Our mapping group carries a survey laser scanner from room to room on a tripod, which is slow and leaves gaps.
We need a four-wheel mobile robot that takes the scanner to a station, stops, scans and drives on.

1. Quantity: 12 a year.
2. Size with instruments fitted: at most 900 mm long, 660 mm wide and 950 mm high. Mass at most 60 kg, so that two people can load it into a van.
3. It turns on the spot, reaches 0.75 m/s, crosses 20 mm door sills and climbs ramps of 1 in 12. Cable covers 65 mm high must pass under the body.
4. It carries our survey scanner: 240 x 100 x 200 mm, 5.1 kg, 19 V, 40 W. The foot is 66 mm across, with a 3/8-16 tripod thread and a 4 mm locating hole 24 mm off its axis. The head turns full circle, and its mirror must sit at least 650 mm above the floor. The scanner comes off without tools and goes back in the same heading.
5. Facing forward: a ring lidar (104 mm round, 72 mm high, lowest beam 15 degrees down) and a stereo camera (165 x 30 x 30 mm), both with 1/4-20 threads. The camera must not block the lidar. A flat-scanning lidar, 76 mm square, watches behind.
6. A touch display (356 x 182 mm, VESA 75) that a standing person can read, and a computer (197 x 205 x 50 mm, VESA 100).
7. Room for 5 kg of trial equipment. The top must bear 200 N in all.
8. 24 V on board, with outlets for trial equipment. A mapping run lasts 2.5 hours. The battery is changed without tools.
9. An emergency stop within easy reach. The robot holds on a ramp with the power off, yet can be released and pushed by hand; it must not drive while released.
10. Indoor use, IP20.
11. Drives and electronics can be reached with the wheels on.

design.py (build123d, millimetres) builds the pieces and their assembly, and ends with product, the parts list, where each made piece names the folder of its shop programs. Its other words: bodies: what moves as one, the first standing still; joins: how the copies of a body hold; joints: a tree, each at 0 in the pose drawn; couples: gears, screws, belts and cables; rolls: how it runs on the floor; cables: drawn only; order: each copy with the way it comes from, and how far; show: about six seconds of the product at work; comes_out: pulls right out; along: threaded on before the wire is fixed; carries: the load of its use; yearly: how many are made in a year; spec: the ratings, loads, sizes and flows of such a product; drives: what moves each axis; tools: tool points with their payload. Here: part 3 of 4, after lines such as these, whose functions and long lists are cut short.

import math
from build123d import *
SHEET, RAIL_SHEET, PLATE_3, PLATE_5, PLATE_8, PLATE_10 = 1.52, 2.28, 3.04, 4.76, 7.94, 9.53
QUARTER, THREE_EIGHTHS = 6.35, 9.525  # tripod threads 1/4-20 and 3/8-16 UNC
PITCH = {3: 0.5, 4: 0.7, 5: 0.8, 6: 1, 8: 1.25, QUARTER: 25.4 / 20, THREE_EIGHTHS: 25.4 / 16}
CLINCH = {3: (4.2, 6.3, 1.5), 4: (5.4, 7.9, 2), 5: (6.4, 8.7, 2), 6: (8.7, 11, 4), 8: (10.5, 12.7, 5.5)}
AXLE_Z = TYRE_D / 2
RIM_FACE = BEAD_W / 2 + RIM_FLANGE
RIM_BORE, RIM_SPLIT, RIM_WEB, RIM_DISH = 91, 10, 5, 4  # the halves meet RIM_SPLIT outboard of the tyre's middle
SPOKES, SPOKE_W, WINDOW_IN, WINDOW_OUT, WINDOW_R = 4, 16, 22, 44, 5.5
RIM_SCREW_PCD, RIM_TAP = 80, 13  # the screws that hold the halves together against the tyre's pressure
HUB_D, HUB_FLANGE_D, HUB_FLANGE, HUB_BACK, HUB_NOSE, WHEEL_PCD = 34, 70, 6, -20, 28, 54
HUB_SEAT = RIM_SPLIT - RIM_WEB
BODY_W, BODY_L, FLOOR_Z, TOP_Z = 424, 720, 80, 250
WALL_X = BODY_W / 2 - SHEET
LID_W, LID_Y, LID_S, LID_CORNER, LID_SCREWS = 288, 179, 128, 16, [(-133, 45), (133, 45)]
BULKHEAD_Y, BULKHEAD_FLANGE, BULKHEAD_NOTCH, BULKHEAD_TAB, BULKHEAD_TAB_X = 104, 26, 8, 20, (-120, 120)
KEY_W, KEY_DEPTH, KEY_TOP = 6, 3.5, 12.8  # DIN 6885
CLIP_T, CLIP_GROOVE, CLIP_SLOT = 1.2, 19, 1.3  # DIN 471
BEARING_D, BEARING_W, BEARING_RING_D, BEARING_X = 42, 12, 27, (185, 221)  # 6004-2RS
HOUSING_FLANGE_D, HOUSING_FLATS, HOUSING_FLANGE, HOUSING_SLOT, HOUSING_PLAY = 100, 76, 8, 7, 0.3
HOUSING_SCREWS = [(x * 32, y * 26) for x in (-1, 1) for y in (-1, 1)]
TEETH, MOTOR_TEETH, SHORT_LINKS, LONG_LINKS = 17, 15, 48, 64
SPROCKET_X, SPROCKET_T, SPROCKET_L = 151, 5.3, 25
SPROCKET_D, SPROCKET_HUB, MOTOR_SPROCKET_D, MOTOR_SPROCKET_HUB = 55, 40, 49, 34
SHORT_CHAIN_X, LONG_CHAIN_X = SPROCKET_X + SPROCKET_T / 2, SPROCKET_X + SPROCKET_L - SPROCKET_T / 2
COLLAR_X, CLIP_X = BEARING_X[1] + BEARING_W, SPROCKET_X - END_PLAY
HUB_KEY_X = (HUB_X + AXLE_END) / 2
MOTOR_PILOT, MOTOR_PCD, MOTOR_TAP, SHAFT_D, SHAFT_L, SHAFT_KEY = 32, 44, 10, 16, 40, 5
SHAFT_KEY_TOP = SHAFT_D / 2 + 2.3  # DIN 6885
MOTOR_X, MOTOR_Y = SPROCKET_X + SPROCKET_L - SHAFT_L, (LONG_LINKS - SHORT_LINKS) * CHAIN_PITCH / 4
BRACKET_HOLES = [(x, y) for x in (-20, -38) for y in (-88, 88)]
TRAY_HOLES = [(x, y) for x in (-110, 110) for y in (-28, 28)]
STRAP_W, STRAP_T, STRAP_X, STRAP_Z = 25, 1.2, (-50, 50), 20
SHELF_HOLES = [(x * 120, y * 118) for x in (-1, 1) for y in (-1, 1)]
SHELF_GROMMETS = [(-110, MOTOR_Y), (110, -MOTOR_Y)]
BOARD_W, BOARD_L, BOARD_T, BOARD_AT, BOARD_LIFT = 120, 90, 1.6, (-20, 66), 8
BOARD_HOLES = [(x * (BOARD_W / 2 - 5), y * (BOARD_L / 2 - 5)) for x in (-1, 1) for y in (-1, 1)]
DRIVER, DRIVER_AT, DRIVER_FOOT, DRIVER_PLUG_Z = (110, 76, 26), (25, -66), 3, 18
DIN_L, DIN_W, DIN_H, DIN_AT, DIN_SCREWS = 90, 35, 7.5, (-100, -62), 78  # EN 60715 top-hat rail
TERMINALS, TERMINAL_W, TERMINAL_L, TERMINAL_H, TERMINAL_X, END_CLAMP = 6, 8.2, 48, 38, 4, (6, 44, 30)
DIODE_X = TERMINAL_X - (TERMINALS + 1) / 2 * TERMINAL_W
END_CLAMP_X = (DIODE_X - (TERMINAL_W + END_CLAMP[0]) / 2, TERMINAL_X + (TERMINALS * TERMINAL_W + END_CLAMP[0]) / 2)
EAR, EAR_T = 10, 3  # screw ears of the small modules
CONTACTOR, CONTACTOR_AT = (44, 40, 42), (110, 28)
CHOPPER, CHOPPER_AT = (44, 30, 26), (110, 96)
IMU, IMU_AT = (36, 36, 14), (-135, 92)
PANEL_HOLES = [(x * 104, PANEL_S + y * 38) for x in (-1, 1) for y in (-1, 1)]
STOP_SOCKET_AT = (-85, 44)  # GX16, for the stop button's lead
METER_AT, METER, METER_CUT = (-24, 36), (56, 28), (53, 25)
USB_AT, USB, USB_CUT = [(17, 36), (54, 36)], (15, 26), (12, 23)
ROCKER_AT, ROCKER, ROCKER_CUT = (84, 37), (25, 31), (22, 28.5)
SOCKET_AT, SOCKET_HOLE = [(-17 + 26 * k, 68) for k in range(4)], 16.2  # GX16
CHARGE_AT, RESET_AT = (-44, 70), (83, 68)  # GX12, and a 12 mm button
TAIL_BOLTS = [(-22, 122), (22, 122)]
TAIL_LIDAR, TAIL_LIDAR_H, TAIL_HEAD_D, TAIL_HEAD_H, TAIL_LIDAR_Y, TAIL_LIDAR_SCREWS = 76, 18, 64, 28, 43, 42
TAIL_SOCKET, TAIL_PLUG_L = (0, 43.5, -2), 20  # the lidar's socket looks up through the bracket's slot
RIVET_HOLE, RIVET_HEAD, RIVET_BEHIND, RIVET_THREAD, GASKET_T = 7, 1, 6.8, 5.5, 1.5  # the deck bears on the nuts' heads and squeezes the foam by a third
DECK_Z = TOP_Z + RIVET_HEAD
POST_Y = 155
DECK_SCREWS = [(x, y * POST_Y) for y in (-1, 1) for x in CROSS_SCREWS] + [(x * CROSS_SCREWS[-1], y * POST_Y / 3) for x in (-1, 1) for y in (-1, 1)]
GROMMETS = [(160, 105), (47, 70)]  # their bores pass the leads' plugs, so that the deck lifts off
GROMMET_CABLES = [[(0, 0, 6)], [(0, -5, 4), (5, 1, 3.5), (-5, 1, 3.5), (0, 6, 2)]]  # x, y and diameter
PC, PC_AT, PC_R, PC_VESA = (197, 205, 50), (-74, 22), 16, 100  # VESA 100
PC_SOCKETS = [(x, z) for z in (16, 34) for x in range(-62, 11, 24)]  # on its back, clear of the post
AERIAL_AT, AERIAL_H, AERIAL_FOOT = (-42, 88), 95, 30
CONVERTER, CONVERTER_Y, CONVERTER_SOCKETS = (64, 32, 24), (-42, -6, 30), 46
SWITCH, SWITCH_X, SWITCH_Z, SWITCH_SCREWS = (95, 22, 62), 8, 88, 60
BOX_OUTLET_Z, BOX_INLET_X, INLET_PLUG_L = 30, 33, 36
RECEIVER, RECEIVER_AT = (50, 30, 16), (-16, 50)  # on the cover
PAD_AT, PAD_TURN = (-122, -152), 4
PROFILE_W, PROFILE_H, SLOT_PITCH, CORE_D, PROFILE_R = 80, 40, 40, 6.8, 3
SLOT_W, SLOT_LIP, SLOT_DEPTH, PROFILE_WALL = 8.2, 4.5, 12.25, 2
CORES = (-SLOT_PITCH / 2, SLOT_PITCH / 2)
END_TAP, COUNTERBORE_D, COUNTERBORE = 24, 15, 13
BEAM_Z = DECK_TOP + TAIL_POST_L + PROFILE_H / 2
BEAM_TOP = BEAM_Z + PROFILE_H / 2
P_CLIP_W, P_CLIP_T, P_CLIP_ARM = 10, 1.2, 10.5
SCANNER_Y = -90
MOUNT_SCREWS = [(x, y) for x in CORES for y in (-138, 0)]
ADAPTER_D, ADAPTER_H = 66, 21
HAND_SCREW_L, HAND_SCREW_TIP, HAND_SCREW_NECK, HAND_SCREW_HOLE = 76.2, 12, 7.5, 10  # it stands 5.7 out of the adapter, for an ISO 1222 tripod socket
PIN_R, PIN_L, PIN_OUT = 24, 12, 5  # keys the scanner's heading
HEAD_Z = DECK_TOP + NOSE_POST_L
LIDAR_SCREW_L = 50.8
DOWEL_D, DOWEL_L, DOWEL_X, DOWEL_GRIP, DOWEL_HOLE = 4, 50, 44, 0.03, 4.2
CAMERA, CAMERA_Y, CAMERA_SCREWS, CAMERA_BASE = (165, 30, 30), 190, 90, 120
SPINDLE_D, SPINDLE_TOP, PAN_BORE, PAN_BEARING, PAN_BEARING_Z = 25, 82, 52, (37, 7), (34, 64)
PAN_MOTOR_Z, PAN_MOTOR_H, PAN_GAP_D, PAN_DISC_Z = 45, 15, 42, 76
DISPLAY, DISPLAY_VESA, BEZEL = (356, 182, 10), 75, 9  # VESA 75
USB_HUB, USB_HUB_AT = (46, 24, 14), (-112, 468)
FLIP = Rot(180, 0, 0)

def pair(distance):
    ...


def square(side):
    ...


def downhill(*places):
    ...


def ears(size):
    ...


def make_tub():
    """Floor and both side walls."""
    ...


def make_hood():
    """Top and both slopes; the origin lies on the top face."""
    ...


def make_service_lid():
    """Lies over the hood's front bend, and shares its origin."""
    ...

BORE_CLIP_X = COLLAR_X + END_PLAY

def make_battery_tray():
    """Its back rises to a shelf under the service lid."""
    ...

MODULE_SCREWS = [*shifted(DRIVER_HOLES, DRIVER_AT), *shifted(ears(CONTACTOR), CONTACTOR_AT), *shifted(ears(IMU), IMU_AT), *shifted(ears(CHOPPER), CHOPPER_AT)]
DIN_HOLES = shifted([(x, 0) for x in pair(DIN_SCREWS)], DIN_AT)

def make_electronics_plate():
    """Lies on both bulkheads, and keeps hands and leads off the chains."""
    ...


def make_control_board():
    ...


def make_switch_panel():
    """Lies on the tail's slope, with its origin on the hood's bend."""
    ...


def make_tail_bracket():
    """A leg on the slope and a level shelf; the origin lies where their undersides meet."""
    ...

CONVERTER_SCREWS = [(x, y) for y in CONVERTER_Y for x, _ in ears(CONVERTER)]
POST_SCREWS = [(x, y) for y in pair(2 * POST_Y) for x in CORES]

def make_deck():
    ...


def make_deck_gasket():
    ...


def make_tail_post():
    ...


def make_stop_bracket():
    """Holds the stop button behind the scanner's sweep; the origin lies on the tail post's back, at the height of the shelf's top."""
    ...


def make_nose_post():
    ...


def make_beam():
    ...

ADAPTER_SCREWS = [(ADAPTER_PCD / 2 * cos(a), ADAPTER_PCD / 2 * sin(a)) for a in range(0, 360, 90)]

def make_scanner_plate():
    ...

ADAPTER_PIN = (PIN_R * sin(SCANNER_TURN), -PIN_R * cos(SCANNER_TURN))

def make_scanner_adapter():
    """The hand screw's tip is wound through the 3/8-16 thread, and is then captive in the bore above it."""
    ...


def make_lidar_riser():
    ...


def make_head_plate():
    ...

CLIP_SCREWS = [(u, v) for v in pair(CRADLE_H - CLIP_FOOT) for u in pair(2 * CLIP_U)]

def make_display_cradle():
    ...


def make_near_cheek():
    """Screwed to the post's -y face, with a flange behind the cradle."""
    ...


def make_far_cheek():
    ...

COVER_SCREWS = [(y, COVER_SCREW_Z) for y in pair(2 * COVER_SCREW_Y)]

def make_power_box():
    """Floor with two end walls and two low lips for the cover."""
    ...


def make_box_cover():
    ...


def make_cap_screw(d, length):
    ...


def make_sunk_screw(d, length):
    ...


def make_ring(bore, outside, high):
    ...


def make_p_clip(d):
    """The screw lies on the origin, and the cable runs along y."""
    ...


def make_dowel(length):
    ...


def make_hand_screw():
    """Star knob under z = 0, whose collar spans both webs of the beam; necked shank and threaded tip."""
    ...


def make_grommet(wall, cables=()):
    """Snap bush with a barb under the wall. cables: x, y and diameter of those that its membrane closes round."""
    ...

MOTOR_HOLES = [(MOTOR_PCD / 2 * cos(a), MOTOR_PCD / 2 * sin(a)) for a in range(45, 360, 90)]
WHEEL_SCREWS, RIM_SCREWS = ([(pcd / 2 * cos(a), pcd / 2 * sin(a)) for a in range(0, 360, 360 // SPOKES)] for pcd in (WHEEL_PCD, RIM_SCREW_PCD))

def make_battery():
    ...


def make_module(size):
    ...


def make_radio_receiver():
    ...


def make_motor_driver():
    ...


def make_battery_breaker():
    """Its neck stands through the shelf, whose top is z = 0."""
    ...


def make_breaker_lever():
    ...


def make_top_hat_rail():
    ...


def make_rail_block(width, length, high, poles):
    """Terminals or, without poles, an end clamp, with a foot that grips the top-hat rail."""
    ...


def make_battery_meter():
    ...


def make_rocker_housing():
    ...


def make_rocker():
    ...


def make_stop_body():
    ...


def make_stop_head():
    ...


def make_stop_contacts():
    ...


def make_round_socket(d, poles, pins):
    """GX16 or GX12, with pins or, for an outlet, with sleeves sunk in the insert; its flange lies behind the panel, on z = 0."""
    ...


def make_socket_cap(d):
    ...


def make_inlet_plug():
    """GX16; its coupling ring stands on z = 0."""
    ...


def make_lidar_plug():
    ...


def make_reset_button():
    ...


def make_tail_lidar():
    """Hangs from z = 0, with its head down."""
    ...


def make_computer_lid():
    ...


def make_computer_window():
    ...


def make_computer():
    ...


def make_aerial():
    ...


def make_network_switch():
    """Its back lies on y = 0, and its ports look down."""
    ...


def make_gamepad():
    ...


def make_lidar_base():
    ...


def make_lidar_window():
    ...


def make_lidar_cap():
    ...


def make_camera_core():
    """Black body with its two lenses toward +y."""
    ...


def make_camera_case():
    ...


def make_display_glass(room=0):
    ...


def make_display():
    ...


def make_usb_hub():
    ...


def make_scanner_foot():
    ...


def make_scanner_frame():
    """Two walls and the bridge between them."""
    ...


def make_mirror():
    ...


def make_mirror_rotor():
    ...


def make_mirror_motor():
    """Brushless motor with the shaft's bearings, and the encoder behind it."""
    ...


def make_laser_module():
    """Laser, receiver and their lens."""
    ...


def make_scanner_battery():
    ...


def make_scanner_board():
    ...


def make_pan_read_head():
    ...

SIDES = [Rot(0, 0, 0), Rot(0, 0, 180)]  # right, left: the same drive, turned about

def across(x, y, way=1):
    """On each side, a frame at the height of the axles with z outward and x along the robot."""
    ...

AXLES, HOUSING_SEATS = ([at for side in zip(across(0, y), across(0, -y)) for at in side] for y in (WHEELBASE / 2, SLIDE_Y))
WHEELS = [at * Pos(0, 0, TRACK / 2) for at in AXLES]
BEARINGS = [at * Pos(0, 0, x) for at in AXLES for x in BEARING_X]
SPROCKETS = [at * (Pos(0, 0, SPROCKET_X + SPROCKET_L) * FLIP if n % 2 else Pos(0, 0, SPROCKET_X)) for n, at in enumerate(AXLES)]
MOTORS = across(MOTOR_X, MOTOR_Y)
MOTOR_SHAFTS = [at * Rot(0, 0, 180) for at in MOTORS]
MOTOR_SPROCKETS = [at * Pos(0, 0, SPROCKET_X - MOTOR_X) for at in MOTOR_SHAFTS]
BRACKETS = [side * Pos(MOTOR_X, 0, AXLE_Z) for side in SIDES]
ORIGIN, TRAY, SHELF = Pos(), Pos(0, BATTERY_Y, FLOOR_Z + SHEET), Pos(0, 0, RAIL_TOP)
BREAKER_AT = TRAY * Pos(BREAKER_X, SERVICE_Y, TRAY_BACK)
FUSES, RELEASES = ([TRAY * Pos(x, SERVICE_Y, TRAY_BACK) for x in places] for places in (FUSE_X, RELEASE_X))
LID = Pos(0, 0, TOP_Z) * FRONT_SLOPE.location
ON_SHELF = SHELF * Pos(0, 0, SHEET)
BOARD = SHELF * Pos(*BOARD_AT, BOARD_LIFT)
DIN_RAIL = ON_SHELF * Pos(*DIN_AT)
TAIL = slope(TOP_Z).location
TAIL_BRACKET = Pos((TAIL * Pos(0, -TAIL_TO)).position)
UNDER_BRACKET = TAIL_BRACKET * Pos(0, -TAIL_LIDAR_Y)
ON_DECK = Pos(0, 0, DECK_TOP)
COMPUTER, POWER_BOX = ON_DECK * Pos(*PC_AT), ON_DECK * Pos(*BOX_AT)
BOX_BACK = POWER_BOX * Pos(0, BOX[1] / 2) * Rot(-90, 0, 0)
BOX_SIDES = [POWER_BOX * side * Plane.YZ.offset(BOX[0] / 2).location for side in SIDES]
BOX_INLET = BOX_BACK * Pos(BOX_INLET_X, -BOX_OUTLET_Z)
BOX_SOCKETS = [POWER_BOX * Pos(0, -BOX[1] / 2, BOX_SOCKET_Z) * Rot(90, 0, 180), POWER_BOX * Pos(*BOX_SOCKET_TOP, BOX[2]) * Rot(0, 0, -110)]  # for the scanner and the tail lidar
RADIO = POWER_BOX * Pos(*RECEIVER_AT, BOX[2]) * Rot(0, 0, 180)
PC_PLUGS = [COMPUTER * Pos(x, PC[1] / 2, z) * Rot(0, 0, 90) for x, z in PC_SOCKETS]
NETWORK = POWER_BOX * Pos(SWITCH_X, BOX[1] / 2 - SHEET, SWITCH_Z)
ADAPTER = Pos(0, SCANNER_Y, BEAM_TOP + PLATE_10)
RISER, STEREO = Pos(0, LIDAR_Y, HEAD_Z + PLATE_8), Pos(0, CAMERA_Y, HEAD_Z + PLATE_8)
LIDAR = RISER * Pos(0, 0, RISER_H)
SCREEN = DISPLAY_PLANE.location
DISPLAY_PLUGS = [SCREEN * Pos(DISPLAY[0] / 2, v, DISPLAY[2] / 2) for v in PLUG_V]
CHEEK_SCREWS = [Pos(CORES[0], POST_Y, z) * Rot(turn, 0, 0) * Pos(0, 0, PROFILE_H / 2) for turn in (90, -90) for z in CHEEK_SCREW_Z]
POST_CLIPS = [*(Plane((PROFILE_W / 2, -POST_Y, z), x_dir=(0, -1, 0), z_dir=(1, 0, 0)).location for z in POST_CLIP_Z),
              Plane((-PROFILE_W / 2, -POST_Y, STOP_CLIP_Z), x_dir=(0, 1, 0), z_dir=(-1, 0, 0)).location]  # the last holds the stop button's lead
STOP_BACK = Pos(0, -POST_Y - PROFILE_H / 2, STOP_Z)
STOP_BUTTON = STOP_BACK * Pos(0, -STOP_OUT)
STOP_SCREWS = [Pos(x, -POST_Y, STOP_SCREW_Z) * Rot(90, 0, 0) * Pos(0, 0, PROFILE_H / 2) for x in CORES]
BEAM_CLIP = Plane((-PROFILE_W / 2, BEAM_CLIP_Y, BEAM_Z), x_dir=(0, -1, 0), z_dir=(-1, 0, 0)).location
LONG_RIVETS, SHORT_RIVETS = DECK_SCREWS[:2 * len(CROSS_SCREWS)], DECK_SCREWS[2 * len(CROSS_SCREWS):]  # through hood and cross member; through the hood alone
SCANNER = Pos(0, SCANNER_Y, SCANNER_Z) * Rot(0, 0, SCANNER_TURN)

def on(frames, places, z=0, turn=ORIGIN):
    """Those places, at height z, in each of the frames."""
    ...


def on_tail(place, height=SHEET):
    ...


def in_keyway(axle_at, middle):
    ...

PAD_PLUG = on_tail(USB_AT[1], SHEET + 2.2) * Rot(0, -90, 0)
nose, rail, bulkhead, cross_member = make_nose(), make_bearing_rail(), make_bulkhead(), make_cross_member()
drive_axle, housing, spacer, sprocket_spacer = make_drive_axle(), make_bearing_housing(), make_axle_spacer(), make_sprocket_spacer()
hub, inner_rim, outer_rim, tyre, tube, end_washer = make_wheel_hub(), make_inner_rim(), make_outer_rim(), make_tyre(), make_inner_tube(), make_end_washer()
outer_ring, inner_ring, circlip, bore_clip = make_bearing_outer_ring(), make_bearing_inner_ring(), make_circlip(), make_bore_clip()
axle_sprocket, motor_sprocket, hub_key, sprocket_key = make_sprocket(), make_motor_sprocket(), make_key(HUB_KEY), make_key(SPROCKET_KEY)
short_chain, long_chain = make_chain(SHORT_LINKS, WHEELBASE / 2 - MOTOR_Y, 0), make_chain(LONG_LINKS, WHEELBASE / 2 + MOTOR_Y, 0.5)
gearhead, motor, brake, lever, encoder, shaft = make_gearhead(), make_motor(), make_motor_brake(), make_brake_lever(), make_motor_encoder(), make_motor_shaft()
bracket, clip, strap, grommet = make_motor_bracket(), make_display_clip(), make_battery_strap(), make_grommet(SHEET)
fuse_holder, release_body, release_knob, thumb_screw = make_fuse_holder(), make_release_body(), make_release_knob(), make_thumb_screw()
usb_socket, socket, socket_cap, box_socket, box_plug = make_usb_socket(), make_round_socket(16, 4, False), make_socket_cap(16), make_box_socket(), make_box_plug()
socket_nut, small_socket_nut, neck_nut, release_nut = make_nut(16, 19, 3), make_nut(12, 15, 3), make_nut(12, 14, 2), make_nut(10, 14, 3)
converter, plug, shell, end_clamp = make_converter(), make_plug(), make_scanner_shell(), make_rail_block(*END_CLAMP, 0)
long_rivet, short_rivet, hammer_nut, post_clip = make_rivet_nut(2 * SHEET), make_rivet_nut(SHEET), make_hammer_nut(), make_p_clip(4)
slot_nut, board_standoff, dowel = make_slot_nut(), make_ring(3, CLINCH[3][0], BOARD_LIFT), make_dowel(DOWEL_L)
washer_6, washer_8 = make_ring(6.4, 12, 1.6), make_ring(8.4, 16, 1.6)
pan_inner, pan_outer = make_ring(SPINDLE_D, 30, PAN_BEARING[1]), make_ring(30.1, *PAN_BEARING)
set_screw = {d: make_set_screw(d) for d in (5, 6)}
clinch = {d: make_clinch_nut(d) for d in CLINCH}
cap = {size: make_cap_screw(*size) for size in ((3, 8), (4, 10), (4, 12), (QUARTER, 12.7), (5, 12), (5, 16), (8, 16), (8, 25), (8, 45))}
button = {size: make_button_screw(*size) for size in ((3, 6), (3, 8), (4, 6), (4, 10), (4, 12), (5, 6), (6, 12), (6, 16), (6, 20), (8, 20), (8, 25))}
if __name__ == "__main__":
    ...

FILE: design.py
    sunk = {size: make_sunk_screw(*size) for size in ((3, 10), (5, 16), (5, 20), (6, 20), (8, 25))}
    assembly = Compound(children=[
        Pos(0, 0, FLOOR_Z) * make_tub(),  # Tub-1
        *[side * Pos(0, BODY_L / 2, FLOOR_Z) * nose for side in SIDES],  # Nose
        Pos(0, 0, TOP_Z) * make_hood(),  # Hood-1
        *[side * Pos(WALL_X, 0, AXLE_Z) * rail for side in SIDES],  # Bearing rail
        *[side * Pos(0, BULKHEAD_Y, FLOOR_Z + SHEET) * bulkhead for side in SIDES],  # Bulkhead
        *[side * Pos(0, POST_Y, TOP_Z - SHEET) * cross_member for side in SIDES],  # Cross member
        *[at * clinch[6] for at in on(HOUSING_SEATS, HOUSING_SCREWS, WALL_X - RAIL_SHEET, FLIP)],  # Rail nut
        *[at * clinch[4] for at in on(SHELF, SHELF_HOLES, -SHEET, FLIP)],  # Bulkhead nut
        *[at * clinch[4] for at in on(LID, downhill(*LID_SCREWS), -SHEET, FLIP)],  # Lid nut
        *[at * clinch[4] for at in on(TAIL, downhill(*PANEL_HOLES), -SHEET, FLIP)],  # Panel nut
        *[at * clinch[8] for at in on(TAIL, downhill(*TAIL_BOLTS), -SHEET, FLIP)],  # Tail nut
        *[at * long_rivet for at in on(ORIGIN, LONG_RIVETS, TOP_Z)],  # Long rivet nut
        *[at * short_rivet for at in on(ORIGIN, SHORT_RIVETS, TOP_Z)],  # Short rivet nut
        Pos(0, 0, TOP_Z) * make_service_lid(),  # Service lid-1
        *[at * thumb_screw for at in on(LID, downhill(*LID_SCREWS), SHEET)],  # Lid screw
        *[at * housing for at in AXLES],  # Bearing housing
        *[at * outer_ring for at in BEARINGS],  # Bearing outer ring
        *[at * inner_ring for at in BEARINGS],  # Bearing inner ring
        *[at * Pos(0, 0, BORE_CLIP_X) * bore_clip for at in AXLES],  # Bore clip
        *[at * washer_6 for at in on(HOUSING_SEATS, HOUSING_SCREWS, BODY_W / 2 + HOUSING_FLANGE)],  # Housing washer
        *[at * button[6, 20] for at in on(HOUSING_SEATS, HOUSING_SCREWS, BODY_W / 2 + HOUSING_FLANGE + 1.6)],  # Housing screw
        *[at * drive_axle for at in AXLES],  # Drive axle
        *[at * axle_sprocket for at in SPROCKETS],  # Sprocket
        *[in_keyway(at, SPROCKET_L / 2) * sprocket_key for at in SPROCKETS],  # Sprocket key
        *[in_keyway(at, SPROCKET_L / 2) * Pos(0, 0, KEY_W + 8) * set_screw[6] for at in SPROCKETS],  # Sprocket screw
        *[at * Pos(0, 0, BEARING_X[0] + BEARING_W) * spacer for at in AXLES],  # Axle spacer
        *[at * Pos(0, 0, SPROCKET_X + SPROCKET_L) * sprocket_spacer for at in AXLES],  # Sprocket spacer
        *[at * Pos(0, 0, CLIP_X - CLIP_T) * circlip for at in AXLES],  # Circlip
        *[at * short_chain for at in across(SHORT_CHAIN_X, MOTOR_Y)],  # Short chain
        *[at * long_chain for at in across(LONG_CHAIN_X, MOTOR_Y, -1)],  # Long chain
        *[at * motor_sprocket for at in MOTOR_SPROCKETS],  # Motor sprocket
        *[at * Pos(SHAFT_KEY_TOP - 0.3 + 8, 0, SPROCKET_L / 2) * Rot(0, 90, 0) * set_screw[5] for at in MOTOR_SPROCKETS],  # Motor sprocket screw
        *[at * gearhead for at in MOTORS],  # Gearhead
        *[at * shaft for at in MOTOR_SHAFTS],  # Gearhead shaft
        *[at * motor for at in MOTORS],  # Motor
        *[at * brake for at in MOTORS],  # Motor brake
        *[at * lever for at in MOTORS],  # Brake lever
        *[at * encoder for at in MOTORS],  # Motor encoder
        *[at * bracket for at in BRACKETS],  # Motor bracket
        *[at * cap[5, 12] for at in on(MOTORS, MOTOR_HOLES, PLATE_5)],  # Motor screw
        *[at * clinch[6] for at in on(BRACKETS, BRACKET_HOLES, FLOOR_Z + SHEET + PLATE_5 - AXLE_Z)],  # Bracket nut
        *[at * button[6, 12] for at in on(BRACKETS, BRACKET_HOLES, FLOOR_Z - AXLE_Z, FLIP)],  # Bracket screw
        *[in_keyway(at, HUB_KEY_X) * hub_key for at in AXLES],  # Hub key
        *[at * hub for at in WHEELS],  # Wheel hub
        *[at * inner_rim for at in WHEELS],  # Inner rim
        *[at * outer_rim for at in WHEELS],  # Outer rim
        *[at * tyre for at in WHEELS],  # Tyre
        *[at * tube for at in WHEELS],  # Inner tube
        *[at * cap[5, 16] for at in on(WHEELS, RIM_SCREWS, HUB_SEAT, FLIP)],  # Rim screw
        *[at * cap[8, 25] for at in on(WHEELS, WHEEL_SCREWS, HUB_SEAT - HUB_FLANGE, FLIP)],  # Wheel screw
        *[at * Pos(0, 0, HUB_NOSE) * end_washer for at in WHEELS],  # End washer
        *[at * Pos(0, 0, HUB_NOSE + PLATE_5) * button[8, 20] for at in WHEELS],  # End screw
        TRAY * make_battery_tray(),  # Battery tray-1
        *[at * clinch[5] for at in on(TRAY, TRAY_HOLES, SHEET)],  # Tray nut
        *[at * button[5, 6] for at in on(TRAY, TRAY_HOLES, -SHEET, FLIP)],  # Tray screw
        TRAY * Pos(0, 0, SHEET) * make_battery(),  # Battery-1
        *[TRAY * Pos(x, 0) * strap for x in STRAP_X],  # Battery strap
        BREAKER_AT * make_battery_breaker(),  # Battery breaker-1
        BREAKER_AT * make_breaker_lever(),  # Breaker lever-1
        BREAKER_AT * neck_nut,  # Breaker nut-1
        FUSES[0] * fuse_holder,  # Charge fuse-1
        FUSES[1] * fuse_holder,  # Switch fuse-1
        FUSES[2] * fuse_holder,  # Outlet fuse-1
        *[at * Pos(0, 0, -SHEET) * FLIP * neck_nut for at in FUSES],  # Fuse holder nut
        *[at * release_body for at in RELEASES],  # Release body
        *[at * release_knob for at in RELEASES],  # Release knob
        *[at * Pos(0, 0, -SHEET) * FLIP * release_nut for at in RELEASES],  # Release nut
        SHELF * make_electronics_plate(),  # Electronics plate-1
        *[at * button[4, 6] for at in on(ON_SHELF, SHELF_HOLES)],  # Plate screw
        *[at * grommet for at in on(ON_SHELF, SHELF_GROMMETS)],  # Plate grommet
        *[at * clinch[3] for at in on(SHELF, MODULE_SCREWS + DIN_HOLES, 0, FLIP)],  # Plate nut
        *[at * board_standoff for at in on(BOARD, BOARD_HOLES, -BOARD_LIFT)],  # Board standoff
        BOARD * make_control_board(),  # Control board-1
        *[at * button[3, 6] for at in on(BOARD, BOARD_HOLES, BOARD_T)],  # Board screw
        ON_SHELF * Pos(*DRIVER_AT) * make_motor_driver(),  # Motor driver-1
        ON_SHELF * Pos(*CONTACTOR_AT) * make_module(CONTACTOR),  # Contactor-1
        ON_SHELF * Pos(*IMU_AT) * make_module(IMU),  # Inertial unit-1
        ON_SHELF * Pos(*CHOPPER_AT) * make_module(CHOPPER),  # Brake chopper-1
        *[at * cap[3, 8] for at in on(ON_SHELF, MODULE_SCREWS, EAR_T)],  # Module screw
        DIN_RAIL * make_top_hat_rail(),  # Top-hat rail-1
        *[at * button[3, 6] for at in on(ON_SHELF, DIN_HOLES, 1)],  # Top-hat screw
        DIN_RAIL * Pos(TERMINAL_X, 0) * make_rail_block(TERMINALS * TERMINAL_W, TERMINAL_L, TERMINAL_H, TERMINALS),  # Terminal blocks-1
        DIN_RAIL * Pos(DIODE_X, 0) * make_rail_block(TERMINAL_W, TERMINAL_L, TERMINAL_H, 1),  # Charge diode-1
        *[DIN_RAIL * Pos(x, 0) * end_clamp for x in END_CLAMP_X],  # End clamp

        TAIL * make_switch_panel(),  # Switch panel-1
        *[on_tail(place) * button[4, 6] for place in PANEL_HOLES],  # Panel screw
        STOP_BACK * make_stop_bracket(),  # Stop bracket-1
        *[at * Pos(0, 0, PLATE_5) * washer_6 for at in STOP_SCREWS],  # Stop washer
        *[at * Pos(0, 0, PLATE_5 + 1.6) * button[6, 16] for at in STOP_SCREWS],  # Stop screw
        STOP_BUTTON * make_stop_body(),  # Stop body-1
        STOP_BUTTON * make_stop_head(),  # Stop head-1
        STOP_BUTTON * Pos(0, 0, -PLATE_5) * FLIP * make_ring(22, 29, 6),  # Stop nut-1
        STOP_BUTTON * make_stop_contacts(),  # Stop contacts-1
        on_tail(STOP_SOCKET_AT, 0) * make_round_socket(16, 5, True),  # Stop socket-1
        on_tail(STOP_SOCKET_AT, SHEET + 3) * make_inlet_plug(),  # Stop plug-1
        on_tail(METER_AT) * make_battery_meter(),  # Battery meter-1
        *[on_tail(place) * usb_socket for place in USB_AT],  # USB socket
        on_tail(ROCKER_AT) * make_rocker_housing(),  # Main switch-1
        on_tail(ROCKER_AT) * make_rocker(),  # Rocker-1
        *[on_tail(place, 0) * socket for place in SOCKET_AT],  # Round socket
        *[at * socket_nut for at in (*map(on_tail, SOCKET_AT), BOX_INLET, on_tail(STOP_SOCKET_AT))],  # Socket nut
        *[on_tail(place, SHEET + 3) * socket_cap for place in SOCKET_AT],  # Socket cap
        on_tail(CHARGE_AT, 0) * make_round_socket(12, 2, True),  # Charge socket-1
        on_tail(CHARGE_AT) * small_socket_nut,  # Charge socket nut-1
        on_tail(CHARGE_AT, SHEET + 3) * make_socket_cap(12),  # Charge socket cap-1
        on_tail(RESET_AT) * make_reset_button(),  # Reset button-1
        on_tail(RESET_AT, 0) * FLIP * neck_nut,  # Reset button nut-1
        TAIL_BRACKET * make_tail_bracket(),  # Tail bracket-1
        *[on_tail(place, PLATE_5) * washer_8 for place in TAIL_BOLTS],  # Tail washer
        *[on_tail(place, PLATE_5 + 1.6) * cap[8, 16] for place in TAIL_BOLTS],  # Tail screw
        UNDER_BRACKET * make_tail_lidar(),  # Tail lidar-1
        UNDER_BRACKET * Pos(TAIL_SOCKET) * make_lidar_plug(),  # Tail lidar plug-1
        *[at * sunk[3, 10] for at in on(UNDER_BRACKET, square(TAIL_LIDAR_SCREWS), PLATE_5)],  # Tail lidar screw
        Pos(0, 0, TOP_Z) * make_deck_gasket(),  # Deck gasket-1
        Pos(0, 0, DECK_Z) * make_deck(),  # Deck-1
        *[at * sunk[5, 16] for at in on(ON_DECK, DECK_SCREWS)],  # Deck screw
        ON_DECK * Pos(*GROMMETS[0]) * make_grommet(PLATE_5, GROMMET_CABLES[0]),  # Power grommet-1
        ON_DECK * Pos(*GROMMETS[1]) * make_grommet(PLATE_5, GROMMET_CABLES[1]),  # USB grommet-1
        ON_DECK * Pos(0, -POST_Y) * make_tail_post(),  # Tail post-1
        ON_DECK * Pos(0, POST_Y) * make_nose_post(),  # Nose post-1
        *[at * button[8, 25] for at in on(ORIGIN, POST_SCREWS, DECK_Z, FLIP)],  # Post screw
        Pos(0, POST_Y - PROFILE_H / 2, BEAM_Z) * Rot(90, 0, 0) * make_beam(),  # Beam-1
        *[Pos(x, POST_Y + PROFILE_H / 2 - COUNTERBORE, BEAM_Z) * Rot(-90, 0, 0) * cap[8, 45] for x in CORES],  # Beam end screw
        *[Pos(x, -POST_Y, BEAM_TOP - COUNTERBORE) * cap[8, 45] for x in CORES],  # Beam top screw
        *[at * slot_nut for at in on(ORIGIN, MOUNT_SCREWS, BEAM_TOP - SLOT_LIP, Rot(0, 0, 90))],  # Beam slot nut
        Pos(0, 0, BEAM_TOP) * make_scanner_plate(),  # Scanner plate-1
        *[at * sunk[6, 20] for at in on(ORIGIN, MOUNT_SCREWS, BEAM_TOP + PLATE_10)],  # Scanner plate screw
        ADAPTER * make_scanner_adapter(),  # Scanner adapter-1
        *[at * sunk[5, 20] for at in on(ADAPTER, ADAPTER_SCREWS, -PLATE_10, FLIP)],  # Adapter screw
        ADAPTER * Pos(*ADAPTER_PIN, ADAPTER_H + PIN_OUT - PIN_L) * make_dowel(PIN_L),  # Adapter pin-1
        Pos(0, SCANNER_Y, BEAM_TOP - PROFILE_H) * make_hand_screw(),  # Scanner hand screw-1
        Pos(0, 0, HEAD_Z) * make_head_plate(),  # Head plate-1
        *[Pos(x, POST_Y, HEAD_Z + PLATE_8) * sunk[8, 25] for x in CORES],  # Head screw
        *[RISER * Pos(x, 0, 0.1 - PLATE_8) * dowel for x in pair(2 * DOWEL_X)],  # Lidar dowel
        RISER * make_lidar_riser(),  # Lidar riser-1
        LIDAR * make_lidar_base(),  # Lidar base-1
        LIDAR * make_lidar_window(),  # Lidar window-1
        LIDAR * make_lidar_cap(),  # Lidar cap-1
        RISER * Pos(0, 0, -PLATE_8) * FLIP * make_cap_screw(QUARTER, LIDAR_SCREW_L),  # Lidar screw-1
        STEREO * make_camera_case(),  # Camera case-1
        STEREO * make_camera_core(),  # Camera core-1
        *[STEREO * Pos(x, 0, -PLATE_8) * FLIP * cap[QUARTER, 12.7] for x in pair(CAMERA_SCREWS)],  # Camera screw
        *[at * Pos(0, 0, -SLOT_LIP) * Rot(0, 0, 90) * slot_nut for at in (*CHEEK_SCREWS, *STOP_SCREWS)],  # Post slot nut
        SCREEN * make_near_cheek(),  # Near cheek-1
        SCREEN * make_far_cheek(),  # Far cheek-1
        *[at * Pos(0, 0, PLATE_3) * washer_6 for at in CHEEK_SCREWS],  # Cheek washer
        *[at * Pos(0, 0, PLATE_3 + 1.6) * button[6, 16] for at in CHEEK_SCREWS],  # Cheek screw
        *[at * Pos(0, 0, -SLOT_LIP) * Rot(0, 0, 90) * hammer_nut for at in POST_CLIPS],  # Post hammer nut
        BEAM_CLIP * Pos(0, 0, -SLOT_LIP) * hammer_nut,  # Beam hammer nut-1
        *[at * post_clip for at in POST_CLIPS],  # Post cable clip
        BEAM_CLIP * make_p_clip(5),  # Beam cable clip-1
        *[at * Pos(0, 0, 2 * P_CLIP_T) * button[4, 12] for at in (*POST_CLIPS, BEAM_CLIP)],  # Cable clip screw
        SCREEN * make_display_cradle(),  # Display cradle-1
        SCREEN * make_display(),  # Display-1
        SCREEN * make_display_glass(),  # Display glass-1
        *[at * cap[4, 12] for at in on(SCREEN, square(DISPLAY_VESA), -2 * PLATE_3, FLIP)],  # Display screw
        *[SCREEN * Pos(u, v) * Rot(0, 0, 0 if v > 0 else 180) * clip for u, v in CLIP_SCREWS],  # Display clip
        *[at * button[3, 8] for at in on(SCREEN, CLIP_SCREWS, -PLATE_3, FLIP)],  # Clip screw
        *[at * plug for at in (*DISPLAY_PLUGS, PAD_PLUG, *PC_PLUGS)],  # Plug
        Pos(USB_HUB_AT[0], POST_Y - PROFILE_H / 2 - PLATE_3, USB_HUB_AT[1]) * Rot(90, 0, 180) * make_usb_hub(),  # USB hub-1
        COMPUTER * make_computer(),  # Computer-1
        COMPUTER * make_computer_lid(),  # Computer lid-1
        COMPUTER * make_computer_window(),  # Computer window-1
        *[at * button[4, 10] for at in on(COMPUTER, square(PC_VESA), -PLATE_5, FLIP)],  # Computer screw
        ON_DECK * Pos(*AERIAL_AT, PC[2]) * make_aerial(),  # Aerial-1
        ON_DECK * Pos(*PAD_AT) * Rot(0, 0, PAD_TURN) * make_gamepad(),  # Gamepad-1
        POWER_BOX * make_power_box(),  # Power box-1
        POWER_BOX * make_box_cover(),  # Box cover-1
        *[at * clinch[3] for at in on(BOX_SIDES, COVER_SCREWS, -2 * SHEET, FLIP)],  # Cover nut
        *[at * button[3, 6] for at in on(BOX_SIDES, COVER_SCREWS)],  # Cover screw
        *[POWER_BOX * Pos(0, y, SHEET) * converter for y in CONVERTER_Y],  # Converter
        *[at * cap[4, 10] for at in on(POWER_BOX, CONVERTER_SCREWS, SHEET + EAR_T)],  # Converter screw
        NETWORK * make_network_switch(),  # Network switch-1
        *[BOX_BACK * Pos(SWITCH_X + x, -SWITCH_Z) * button[3, 6] for x in pair(SWITCH_SCREWS)],  # Network screw
        BOX_BACK * Pos(0, -BOX_OUTLET_Z) * grommet,  # Box grommet-1
        BOX_INLET * Pos(0, 0, -SHEET) * make_round_socket(16, 2, True),  # Inlet socket-1
        BOX_INLET * Pos(0, 0, 3) * make_inlet_plug(),  # Inlet plug-1
        BOX_SOCKETS[0] * box_socket,  # Box socket-1
        BOX_SOCKETS[1] * box_socket,  # Network socket-1
        *[at * Pos(0, 0, -SHEET) * FLIP * small_socket_nut for at in BOX_SOCKETS],  # Box socket nut
        BOX_SOCKETS[0] * box_plug,  # Box plug-1
        BOX_SOCKETS[1] * box_plug,  # Network plug-1
        RADIO * make_radio_receiver(),  # Radio receiver-1
        *[at * clinch[3] for at in on(RADIO, ears(RECEIVER), -SHEET, FLIP)],  # Receiver nut
        *[at * cap[3, 8] for at in on(RADIO, ears(RECEIVER), EAR_T)],  # Receiver screw
        SCANNER * make_scanner_foot(),  # Scanner foot-1
        *[SCANNER * Pos(0, 0, z) * pan_inner for z in PAN_BEARING_Z],  # Pan inner ring
        *[SCANNER * Pos(0, 0, z) * pan_outer for z in PAN_BEARING_Z],  # Pan outer ring
        SCANNER * Pos(0, 0, PAN_MOTOR_Z) * make_ring(SPINDLE_D, PAN_GAP_D - 1, PAN_MOTOR_H),  # Pan stator-1
        SCANNER * Pos(0, 0, PAN_MOTOR_Z) * make_ring(PAN_GAP_D, PAN_BORE, PAN_MOTOR_H),  # Pan rotor-1
        SCANNER * Pos(0, 0, PAN_DISC_Z) * make_ring(SPINDLE_D, PAN_BORE - 6, 1.5),  # Pan encoder disc-1
        SCANNER * make_pan_read_head(),  # Pan read head-1
        SCANNER * Pos(0, 0, PAN_MOTOR_Z) * make_ring(5, 12.5, 40),  # Slip ring-1
        SCANNER * make_scanner_frame(),  # Scanner frame-1
        *[SCANNER * side * shell for side in SIDES],  # Scanner shell
        SCANNER * make_mirror_motor(),  # Mirror motor-1
        SCANNER * make_mirror_rotor(),  # Mirror rotor-1
        SCANNER * make_mirror(),  # Mirror-1
        SCANNER * make_laser_module(),  # Laser module-1
        SCANNER * make_scanner_battery(),  # Scanner battery-1
        SCANNER * make_scanner_board(),  # Scanner board-1
    ])

# ---------------------------------------------------------------- pieces

YELLOW, WHITE, BLACK, MATT_BLACK, SILVER = "#f9bd22 paint", "white paint", "black plastic", "#1b1b1d paint", "aluminium"


def made(folder, material, finish):
    return {"folder": folder, "material": material, "finish": finish}


def bought(name, material, finish, grams, *threads, **more):
    return {"bought": name, "material": material, "finish": finish, "grams": grams, **({"threads": [t for group in threads for t in group]} if threads else {}), **more}


def thread(d, top, bottom, places=((0, 0),), male=False, pitch=None):
    return [{"male": male, "d": d, "pitch": pitch or PITCH[d], "from": [x, y, top], "to": [x, y, bottom]} for x, y in places]


def set_screw_thread(inner, outer, d):
    return [{"male": False, "d": d, "pitch": PITCH[d], "from": [outer, 0, SPROCKET_L / 2], "to": [inner, 0, SPROCKET_L / 2]}]


GEARMOTOR = "brushless planetary gear motor 24 V 200 W 3000 rpm, 40:1, with 500-line encoder and spring brake 0.5 N m with release lever and its switch"
WHEEL = "pneumatic wheel 250 x 80 with inner tube, 2 bar, on a bolted 4 inch split rim with four M8 on a circle of 54"
BREAKER_SWITCH = "battery switch with magnetic trip, 35 A 80 V DC"
RELEASE = "pull cable 5 mm with a turn-to-lock knob, for a brake's release lever"
SURVEY = "survey laser scanner 19 V 40 W, with its pan servo motor and its mirror motor"
STOP = "emergency stop button 22 mm, head 30, twist release, two closed contacts 24 V 10 A with finger-safe terminals"
ROCKER_SWITCH = "rocker switch, two poles, 24 V 16 A, snap-in"
RING_LIDAR, CAMERA_UNIT = "16-line ring lidar 12 V 8 W, Ethernet", "stereo camera 5 V 2 W, USB"
MONITOR, MINI_PC = "15 inch touch display 12 V 8 W, video and touch by USB-C, VESA 75", "computer 19 V 65 W with fan, VESA 100"
NECK_NUT = bought("panel nut M12 x 0.75", "brass", "nickel", 1, thread(12, 0, 2, pitch=0.75))
SMALL_SOCKET_NUT = bought("panel nut M12 x 1", "brass", "nickel", 2, thread(12, 0, 3, pitch=1))
SLOT_NUT = bought("slot nut M6 for the 8 mm slots of a profile", "mild steel", "zinc steel", 13.8, thread(6, 1.2, -6.4))
HAMMER_NUT = bought("hammer nut M4 for the 8 mm slots of a profile", "mild steel", "zinc steel", 5.4, thread(4, 2.2, -5))
M12_WAYS = {"Box": "4 pins, 4 A", "Network": "8 pins, 2 A"}  # IEC 61076-2-101, A-coded, for the scanner and the tail lidar; neither plug enters the other's socket
DECK_BUSH = "snap bush with a slit rubber membrane, hole 25, wall to 5, for {}"
STANDARD = {
    "ISO4762 M3x8": ["Module screw", "Receiver screw"], "ISO4762 M4x10": ["Converter screw"], "ISO4762 M4x12": ["Display screw"], "ISO4762 M5x12": ["Motor screw"],
    "ISO4762 M8x16": ["Tail screw"], "ISO4762 M8x25": ["Wheel screw"], "ISO4762 M8x45": ["Beam end screw", "Beam top screw"],
    "ISO7380 M3x6": ["Board screw", "Top-hat screw", "Cover screw", "Network screw"], "ISO7380 M3x8": ["Clip screw"], "ISO7380 M4x6": ["Panel screw", "Plate screw"],
    "ISO7380 M4x10": ["Computer screw"], "ISO7380 M4x12": ["Cable clip screw"], "ISO7380 M5x6": ["Tray screw"], "ISO7380 M6x12": ["Bracket screw"], "ISO7380 M6x16": ["Cheek screw", "Stop screw"],
    "ISO7380 M6x20": ["Housing screw"], "ISO7380 M8x20": ["End screw"], "ISO7380 M8x25": ["Post screw"], "ISO10642 M3x10": ["Tail lidar screw"], "ISO10642 M5x16": ["Deck screw"],
    "ISO10642 M5x20": ["Adapter screw"], "ISO10642 M6x20": ["Scanner plate screw"], "ISO10642 M8x25": ["Head screw"], "ISO4026 M5x8": ["Motor sprocket screw"], "ISO4026 M6x8": ["Sprocket screw"],
    "ISO7089 M6": ["Cheek washer", "Housing washer", "Stop washer"], "ISO7089 M8": ["Tail washer"], "ISO2338 4x12": ["Adapter pin"],
    "CLINCH M3": ["Plate nut", "Cover nut", "Receiver nut"], "CLINCH M4": ["Panel nut", "Lid nut", "Bulkhead nut"], "CLINCH M5": ["Tray nut"], "CLINCH M6": ["Bracket nut", "Rail nut"],
    "STANDOFF M3x8": ["Board standoff"], "BEARING 6004": ["Bearing inner ring", "Bearing outer ring"],
}
PIECES = {
    "Tub": made("tub", "steel DC01", YELLOW),
    "Nose": made("nose", "steel DC01", YELLOW),
    "Hood": made("hood", "steel DC01", YELLOW),
    "Service lid": made("service_lid", "aluminium 5052-H32", YELLOW),
    "Bearing rail": made("bearing_rail", "mild steel S235", YELLOW),
    "Bulkhead": made("bulkhead", "steel DC01", YELLOW),
    "Cross member": made("cross_member", "steel DC01", YELLOW),
    "Drive axle": made("drive_axle", "steel C45", "blackened steel"),
    "Bearing housing": made("bearing_housing", "aluminium 6061-T6", SILVER),
    "Axle spacer": made("axle_spacer", "steel C45", "blackened steel"),
    "Sprocket spacer": made("sprocket_spacer", "steel C45", "blackened steel"),
    "Wheel hub": made("wheel_hub", "aluminium 6061-T6", SILVER),
    "End washer": made("end_washer", "structural steel S355", "zinc steel"),
    "Motor bracket": made("motor_bracket", "aluminium 5052-H32", SILVER),
    "Battery tray": made("battery_tray", "aluminium 5052-H32", SILVER),
    "Electronics plate": made("electronics_plate", "aluminium 5052-H32", SILVER),
    "Control board": made("control_board", "FR4", "#1f6b3a plastic"),
    "Switch panel": made("switch_panel", "aluminium 5052-H32", WHITE),
    "Tail bracket": made("tail_bracket", "aluminium 5052-H32", WHITE),
    "Stop bracket": made("stop_bracket", "aluminium 5052-H32", YELLOW),
    "Deck": made("deck", "aluminium 6061-T6", SILVER),
    "Deck gasket": made("deck_gasket", "foam", "black foam"),
    "Tail post": made("tail_post", "aluminium 6063-T6", SILVER),
    "Nose post": made("nose_post", "aluminium 6063-T6", SILVER),
    "Beam": made("beam", "aluminium 6063-T6", SILVER),
    "Scanner plate": made("scanner_plate", "aluminium 6061-T6", SILVER),
    "Scanner adapter": made("scanner_adapter", "aluminium 6061-T6", MATT_BLACK),
    "Head plate": made("head_plate", "aluminium 6061-T6", SILVER),
    "Lidar riser": made("lidar_riser", "aluminium 6061-T6", MATT_BLACK),
    "Near cheek": made("near_cheek", "aluminium 5052-H32", SILVER),
    "Far cheek": made("far_cheek", "aluminium 5052-H32", SILVER),
    "Display cradle": made("display_cradle", "aluminium 6061-T6", MATT_BLACK),
    "Display clip": made("display_clip", "aluminium 6061-T6", SILVER),
    "Power box": made("power_box", "aluminium 5052-H32", WHITE),
    "Box cover": made("box_cover", "aluminium 5052-H32", WHITE),
    **{name: {"bought": size, **({"finish": "zinc steel"} if size.startswith("ISO") else {})} for size, names in STANDARD.items() for name in names},
    "Tail nut": bought("self-clinching nut M8, steel", "mild steel", "zinc steel", 3.5, thread(8, CLINCH[8][2], -0.9)),
    "Beam slot nut": SLOT_NUT,
    "Post slot nut": SLOT_NUT,
    "Post hammer nut": HAMMER_NUT,
    "Beam hammer nut": HAMMER_NUT,
    "Post cable clip": bought("P-shaped nylon clip for a cable of 4, with a hole for M4", "PA6", BLACK, 0.6),
    "Beam cable clip": bought("P-shaped nylon clip for a cable of 5, with a hole for M4", "PA6", BLACK, 0.6),
    **{name: bought(f"steel rivet nut M5 with a flat head, for a grip of {sheets}, as set", "mild steel", "zinc steel", 2, thread(5, RIVET_THREAD - RIVET_BEHIND - grip, -RIVET_BEHIND - grip))
       for name, sheets, grip in (("Long rivet nut", "3 to 5.5", 2 * SHEET), ("Short rivet nut", "0.5 to 3", SHEET))},
    "Lid screw": bought("knurled thumb screw M4 x 8, with collar, head 16 x 9.5", "steel", "zinc steel", 8, thread(4, 0, -8, male=True)),
    "Scanner hand screw": bought("captive tripod screw 3/8-16 UNC x 3 inch, with a star knob", "steel", "blackened steel", 55, thread(THREE_EIGHTHS, HAND_SCREW_L - HAND_SCREW_TIP, HAND_SCREW_L, male=True)),
    "Lidar dowel": bought("steel dowel pin 4 x 50", "steel", "bright steel", 4.9),
    "Lidar screw": bought("socket cap screw 1/4-20 UNC x 2 inch", "steel", "blackened steel", 14, thread(QUARTER, 0, -LIDAR_SCREW_L, male=True)),
    "Camera screw": bought("socket cap screw 1/4-20 UNC x 1/2 inch", "steel", "blackened steel", 5.5, thread(QUARTER, 0, -12.7, male=True)),
    "Hub key": bought("parallel key DIN6885 A 6 x 6 x 32, steel C45", "steel C45", "bright steel", 8.7),
    "Sprocket key": bought("parallel key DIN6885 A 6 x 6 x 22, steel C45", "steel C45", "bright steel", 5.9),
    "Circlip": bought("shaft circlip DIN 471 20 x 1.2, groove 19 x 1.3", "spring steel", "blackened spring steel", 1.3, flexible=True),
    "Bore clip": bought("bore circlip DIN 472 42 x 1.75, groove 44.5 x 1.85", "spring steel", "blackened spring steel", 5.4, flexible=True),
    "Sprocket": bought("sprocket 06B-1, 17 hardened teeth, bore 20 with keyway", "steel C45", "blackened steel", 200, set_screw_thread(KEY_TOP, SPROCKET_HUB / 2, 6)),
    "Motor sprocket": bought("sprocket for two simplex chains 06B-1, 15 hardened teeth, bore 16 with keyway", "steel C45", "blackened steel", 170, set_screw_thread(SHAFT_KEY_TOP, MOTOR_SPROCKET_HUB / 2, 5)),
    "Short chain": bought(f"roller chain 06B-1, simplex, {SHORT_LINKS} pitches", "steel", "grey steel", 185),
    "Long chain": bought(f"roller chain 06B-1, simplex, {LONG_LINKS} pitches", "steel", "grey steel", 250),
    "Gearhead": bought(GEARMOTOR, "steel", "bright steel", 1100, thread(5, 0, -MOTOR_TAP, MOTOR_HOLES)),
    "Gearhead shaft": bought(GEARMOTOR, "hardened steel", "bright steel", 90),
    "Motor": bought(GEARMOTOR, "steel", "black paint", 1100),
    "Motor brake": bought(GEARMOTOR, "steel", "zinc steel", 290),
    "Brake lever": bought(GEARMOTOR, "steel", "zinc steel", 6),
    "Motor encoder": bought(GEARMOTOR, "ABS", BLACK, 30),
    "Inner rim": bought(WHEEL, "aluminium", SILVER, 205),
    "Outer rim": bought(WHEEL, "aluminium", SILVER, 205, thread(8, RIM_SPLIT, RIM_FACE - RIM_DISH, WHEEL_SCREWS), thread(5, RIM_SPLIT, RIM_SPLIT + RIM_TAP, RIM_SCREWS)),
    "Rim screw": bought(WHEEL, "steel", "zinc steel", 3.5, thread(5, 0, -16, male=True)),
    "Tyre": bought(WHEEL, "rubber", "#1d1d1e rubber", 800),
    "Inner tube": bought(WHEEL, "butyl rubber", "black rubber", 170, flexible=True),
    "Battery": bought("lithium battery pack 24 V 20 Ah 50 A, with protection board and thermistor", "ABS", "#27508c plastic", 3300),
    "Battery breaker": bought(BREAKER_SWITCH, "PA6", BLACK, 55, thread(12, 0, 8, male=True, pitch=0.75)),
    "Breaker lever": bought(BREAKER_SWITCH, "PA6", "#d8202c plastic", 1),
    "Breaker nut": NECK_NUT,
    **{name: bought(f"panel holder with a ceramic fuse 5 x 20, {amps} A", "PA6", BLACK, 6, thread(12, 0, -12, male=True, pitch=0.75)) for name, amps in (("Charge fuse", 5), ("Switch fuse", 10), ("Outlet fuse", 4))},
    "Fuse holder nut": NECK_NUT,
    "Release body": bought(RELEASE, "steel", "zinc steel", 12, thread(10, 0, -12, male=True, pitch=1)),
    "Release knob": bought(RELEASE, "PA6", "#d8202c plastic", 5),
    "Release nut": bought("panel nut M10 x 1", "brass", "nickel", 2, thread(10, 0, 3, pitch=1)),
    "Battery strap": bought("hook-and-loop strap 25 x 500", "webbing", "black fabric", 12, flexible=True),
    "Motor driver": bought("dual brushless servo driver 24 V, 2 x 15 A with current limit, encoder counters, logic supply of its own and serial port", "aluminium", MATT_BLACK, 240),
    "Brake chopper": bought("shunt regulator for a 24 V drive, clamps at 31 V, with its resistor of 2 ohm 50 W", "aluminium", SILVER, 60),
    "Contactor": bought("DC contactor 24 V 50 A, coil 24 V 3 W", "PA6", BLACK, 120),
    "Inertial unit": bought("inertial measuring unit 5 V, I2C", "aluminium", "red paint", 25),
    "Radio receiver": bought("radio control receiver 5 V, 2.4 GHz, with aerial and fail-safe", "ABS", BLACK, 20),
    "Top-hat rail": bought(f"top-hat rail EN 60715 35 x 7.5, {DIN_L} long", "mild steel", "zinc steel", 30),
    "Terminal blocks": bought("six clip-on terminal blocks 6 mm2 41 A, bridged in threes", "PA6", "grey plastic", 85),
    "Charge diode": bought("clip-on terminal with a blocking diode 60 V 10 A", "PA6", BLACK, 16),
    "End clamp": bought("screw-down end clamp for a top-hat rail", "PA6", "grey plastic", 8),
    "Stop body": bought(STOP, "PA6", BLACK, 14, thread(22, 0, -13, male=True, pitch=1.5)),
    "Stop head": bought(STOP, "PA6", "#d8202c plastic", 10),
    "Stop nut": bought(STOP, "PA6", BLACK, 2, thread(22, 0, 6, pitch=1.5)),
    "Stop contacts": bought(STOP, "PA6", "grey plastic", 28),
    "Stop socket": bought("keyed panel inlet GX16 with rear flange, 5 pins, 5 A", "zinc", "nickel", 9, thread(16, 0, 11.5, male=True, pitch=1)),
    "Stop plug": bought("cable plug GX16, 5 sleeves, 5 A, with cord grip", "zinc", "nickel", 14, thread(16, 0, 8, pitch=1)),
    "Battery meter": bought("battery meter 24 V, snap-in", "ABS", BLACK, 20),
    "USB socket": bought("USB panel socket, snap-in, with its lead", "ABS", BLACK, 8),
    "Main switch": bought(ROCKER_SWITCH, "PA6", BLACK, 12),
    "Rocker": bought(ROCKER_SWITCH, "PC", "#d8202c plastic", 2),
    "Round socket": bought("round panel socket GX16 with rear flange, 4 sunk sleeves, 5 A", "zinc", "nickel", 9, thread(16, 0, 11.5, male=True, pitch=1)),
    "Charge socket": bought("keyed panel inlet GX12 with rear flange, 2 pins, 5 A", "zinc", "nickel", 6, thread(12, 0, 11.5, male=True, pitch=1)),
    "Charge socket cap": bought("dust cap for GX12, screw-on", "PA6", BLACK, 1.5, thread(12, 0, 8, pitch=1)),
    "Inlet socket": bought("keyed panel inlet GX16 with rear flange, 2 pins, 10 A", "zinc", "nickel", 9, thread(16, 0, 11.5, male=True, pitch=1)),
    "Inlet plug": bought("cable plug GX16, 2 sleeves, 10 A, with cord grip", "zinc", "nickel", 14, thread(16, 0, 8, pitch=1)),
    "Socket nut": bought("panel nut M16 x 1", "brass", "black paint", 2, thread(16, 0, 3, pitch=1)),
    "Socket cap": bought("dust cap for GX16, screw-on", "PA6", BLACK, 2, thread(16, 0, 8, pitch=1)),
    "Charge socket nut": SMALL_SOCKET_NUT,
    "Reset button": bought("panel push button 12 mm, 24 V 2 A", "brass", "black paint", 8, thread(12, 0, -12, male=True, pitch=0.75)),
    "Reset button nut": NECK_NUT,
    "Tail lidar": bought("flat-scanning lidar 12 V 3 W, Ethernet", "ABS", "#1a1b20 plastic", 190, thread(3, 0, -7, square(TAIL_LIDAR_SCREWS))),
    "Tail lidar plug": bought("moulded snap-in plug M8 of a sensor cable", "PVC", BLACK, 3),
    "Power grommet": bought(DECK_BUSH.format("one cable"), "PA6", BLACK, 2, flexible=True),
    "USB grommet": bought(DECK_BUSH.format(f"{len(GROMMET_CABLES[1])} cables"), "PA6", BLACK, 2, flexible=True),
    **{name: bought("snap bush for cables, hole 25, bore 22, wall 1.5", "PA6", BLACK, 1, flexible=True) for name in ("Box grommet", "Plate grommet")},
    **{f"{name} socket": bought(f"keyed panel socket M12, {ways}", "brass", "nickel", 12, thread(12, 0, -9, male=True, pitch=1), thread(12, 3, 12, male=True, pitch=1)) for name, ways in M12_WAYS.items()},
    "Box socket nut": SMALL_SOCKET_NUT,
    **{f"{name} plug": bought(f"moulded angled plug M12 of a sensor cable, {ways}", "PVC", BLACK, 10, thread(12, 4, 12, pitch=1)) for name, ways in M12_WAYS.items()},
    "Converter": bought("DC converter from 24 V, up to 120 W, fused, with output voltage and current limit to set", "aluminium", SILVER, 110),
    "Network switch": bought("Ethernet switch 12 V 3 W, five ports with passive power feed", "steel", "dark grey paint", 150, [{"male": False, "d": 3, "pitch": 0.5, "from": [x, 0, 0], "to": [x, -6, 0]} for x in pair(SWITCH_SCREWS)]),
    "Computer": bought(MINI_PC, "steel", "#a9abb0 paint", 1200, thread(4, 0, 7, square(PC_VESA))),
    "Computer lid": bought(MINI_PC, "ABS", "#73767c plastic", 30),
    "Computer window": bought(MINI_PC, "PC", "#20246e plastic", 6),
    "Aerial": bought("whip aerial 2.4 GHz with magnet foot", "ABS", BLACK, 30),
    "Gamepad": bought("game controller 5 V, USB", "ABS", "#141416 plastic", 190),
    "Lidar base": bought(RING_LIDAR, "aluminium", MATT_BLACK, 260, thread(QUARTER, 0, 10)),
    "Lidar window": bought(RING_LIDAR, "PC", "#6f7562 plastic", 450),
    "Lidar cap": bought(RING_LIDAR, "aluminium", MATT_BLACK, 130),
    "Camera case": bought(CAMERA_UNIT, "aluminium", SILVER, 90, thread(QUARTER, 0, 7, [(x, 0) for x in pair(CAMERA_SCREWS)])),
    "Camera core": bought(CAMERA_UNIT, "ABS", BLACK, 70),
    "Display": bought(MONITOR, "aluminium", "black paint", 600, thread(4, 0, 7, square(DISPLAY_VESA))),
    "Display glass": bought(MONITOR, "glass", "#2f383d plastic", 150),
    "Plug": bought("moulded plug of a data or supply cable", "PVC", BLACK, 6),
    "USB hub": bought("USB hub 5 V, two ports", "ABS", BLACK, 18),
    "Scanner foot": bought(SURVEY, "aluminium", MATT_BLACK, 330, thread(THREE_EIGHTHS, 0, 14)),
    "Pan inner ring": bought(SURVEY, "bearing steel", "bright steel", 10),
    "Pan outer ring": bought(SURVEY, "bearing steel", "bright steel", 12),
    "Pan stator": bought(SURVEY, "steel", "copper", 90),
    "Pan rotor": bought(SURVEY, "steel", "grey steel", 80),
    "Pan encoder disc": bought(SURVEY, "steel", "bright steel", 10),
    "Pan read head": bought(SURVEY, "ABS", BLACK, 5),
    "Slip ring": bought(SURVEY, "ABS", BLACK, 15),
    "Scanner frame": bought(SURVEY, "aluminium", "#c9cbd0 paint", 1250),
    "Scanner shell": bought(SURVEY, "PC-ABS", "#14171d plastic", 300),
    "Mirror motor": bought(SURVEY, "steel", "grey steel", 620),
    "Mirror rotor": bought(SURVEY, "aluminium", MATT_BLACK, 170),
    "Mirror": bought(SURVEY, "glass", "gold", 10),
    "Laser module": bought(SURVEY, "aluminium", MATT_BLACK, 1250),
    "Scanner battery": bought(SURVEY, "ABS", "grey plastic", 560),
    "Scanner board": bought(SURVEY, "FR4", "green paint", 45),
}


def each(name, count, first=1):
    return [f"{name}-{n}" for n in range(first, first + count)]


def one(*names, n=1):
    return [f"{name}-{n}" for name in names]


def share(name, count, n):
    """The copies that belong to the nth axle or side."""
    return each(name, count, count * (n - 1) + 1)


# ---------------------------------------------------------------- what moves; axles 1 and 3 have the short chains

WHEEL_NAMES = ["right front wheel", "right rear wheel", "left rear wheel", "left front wheel"]
SHAFT_NAMES = ["right motor shaft", "left motor shaft"]
GEARMOTOR_CASE = ("Gearhead", "Motor", "Motor brake", "Brake lever", "Motor encoder")
SCANNER_BASE = [*one("Scanner foot", "Pan stator", "Pan encoder disc", "Slip ring"), *each("Pan inner ring", 2)]
SCANNER_HEAD = [*one("Scanner frame", "Pan rotor", "Pan read head", "Mirror motor", "Laser module", "Scanner battery", "Scanner board"), *each("Scanner shell", 2), *each("Pan outer ring", 2)]
SCANNER_MIRROR = one("Mirror rotor", "Mirror")


def bought_wheel(n):
    return [*one("Inner rim", "Outer rim", "Tyre", "Inner tube", n=n), *share("Rim screw", SPOKES, n)]


def wheel_body(n):
    return [*one("Drive axle", "Sprocket", "Sprocket key", "Sprocket screw", "Axle spacer", "Sprocket spacer", "Circlip", "Hub key", "Wheel hub", "End washer", "End screw", n=n),
            *share("Bearing inner ring", 2, n), *share("Wheel screw", SPOKES, n), *bought_wheel(n)]


def xyz(vector):
    return [round(v, 3) for v in Vector(vector)]


def joined(copies, to, how):
    return [[copy, to, how] for copy in copies]


RIVET_NUTS = [*each("Long rivet nut", len(LONG_RIVETS)), *each("Short rivet nut", len(SHORT_RIVETS))]
RAIL_PARTS = [*one("Terminal blocks", "Charge diode"), *each("End clamp", 2)]
BULKHEAD_NUTS = [[f"Bulkhead nut-{k}" for k, (_, y) in enumerate(SHELF_HOLES, 1) if y * way > 0] for way in (1, -1)]
HOOD_NUTS = [*each("Panel nut", 4), *each("Tail nut", 2)]
COMPUTER_PLUGS = each("Plug", len(PC_SOCKETS), 4)
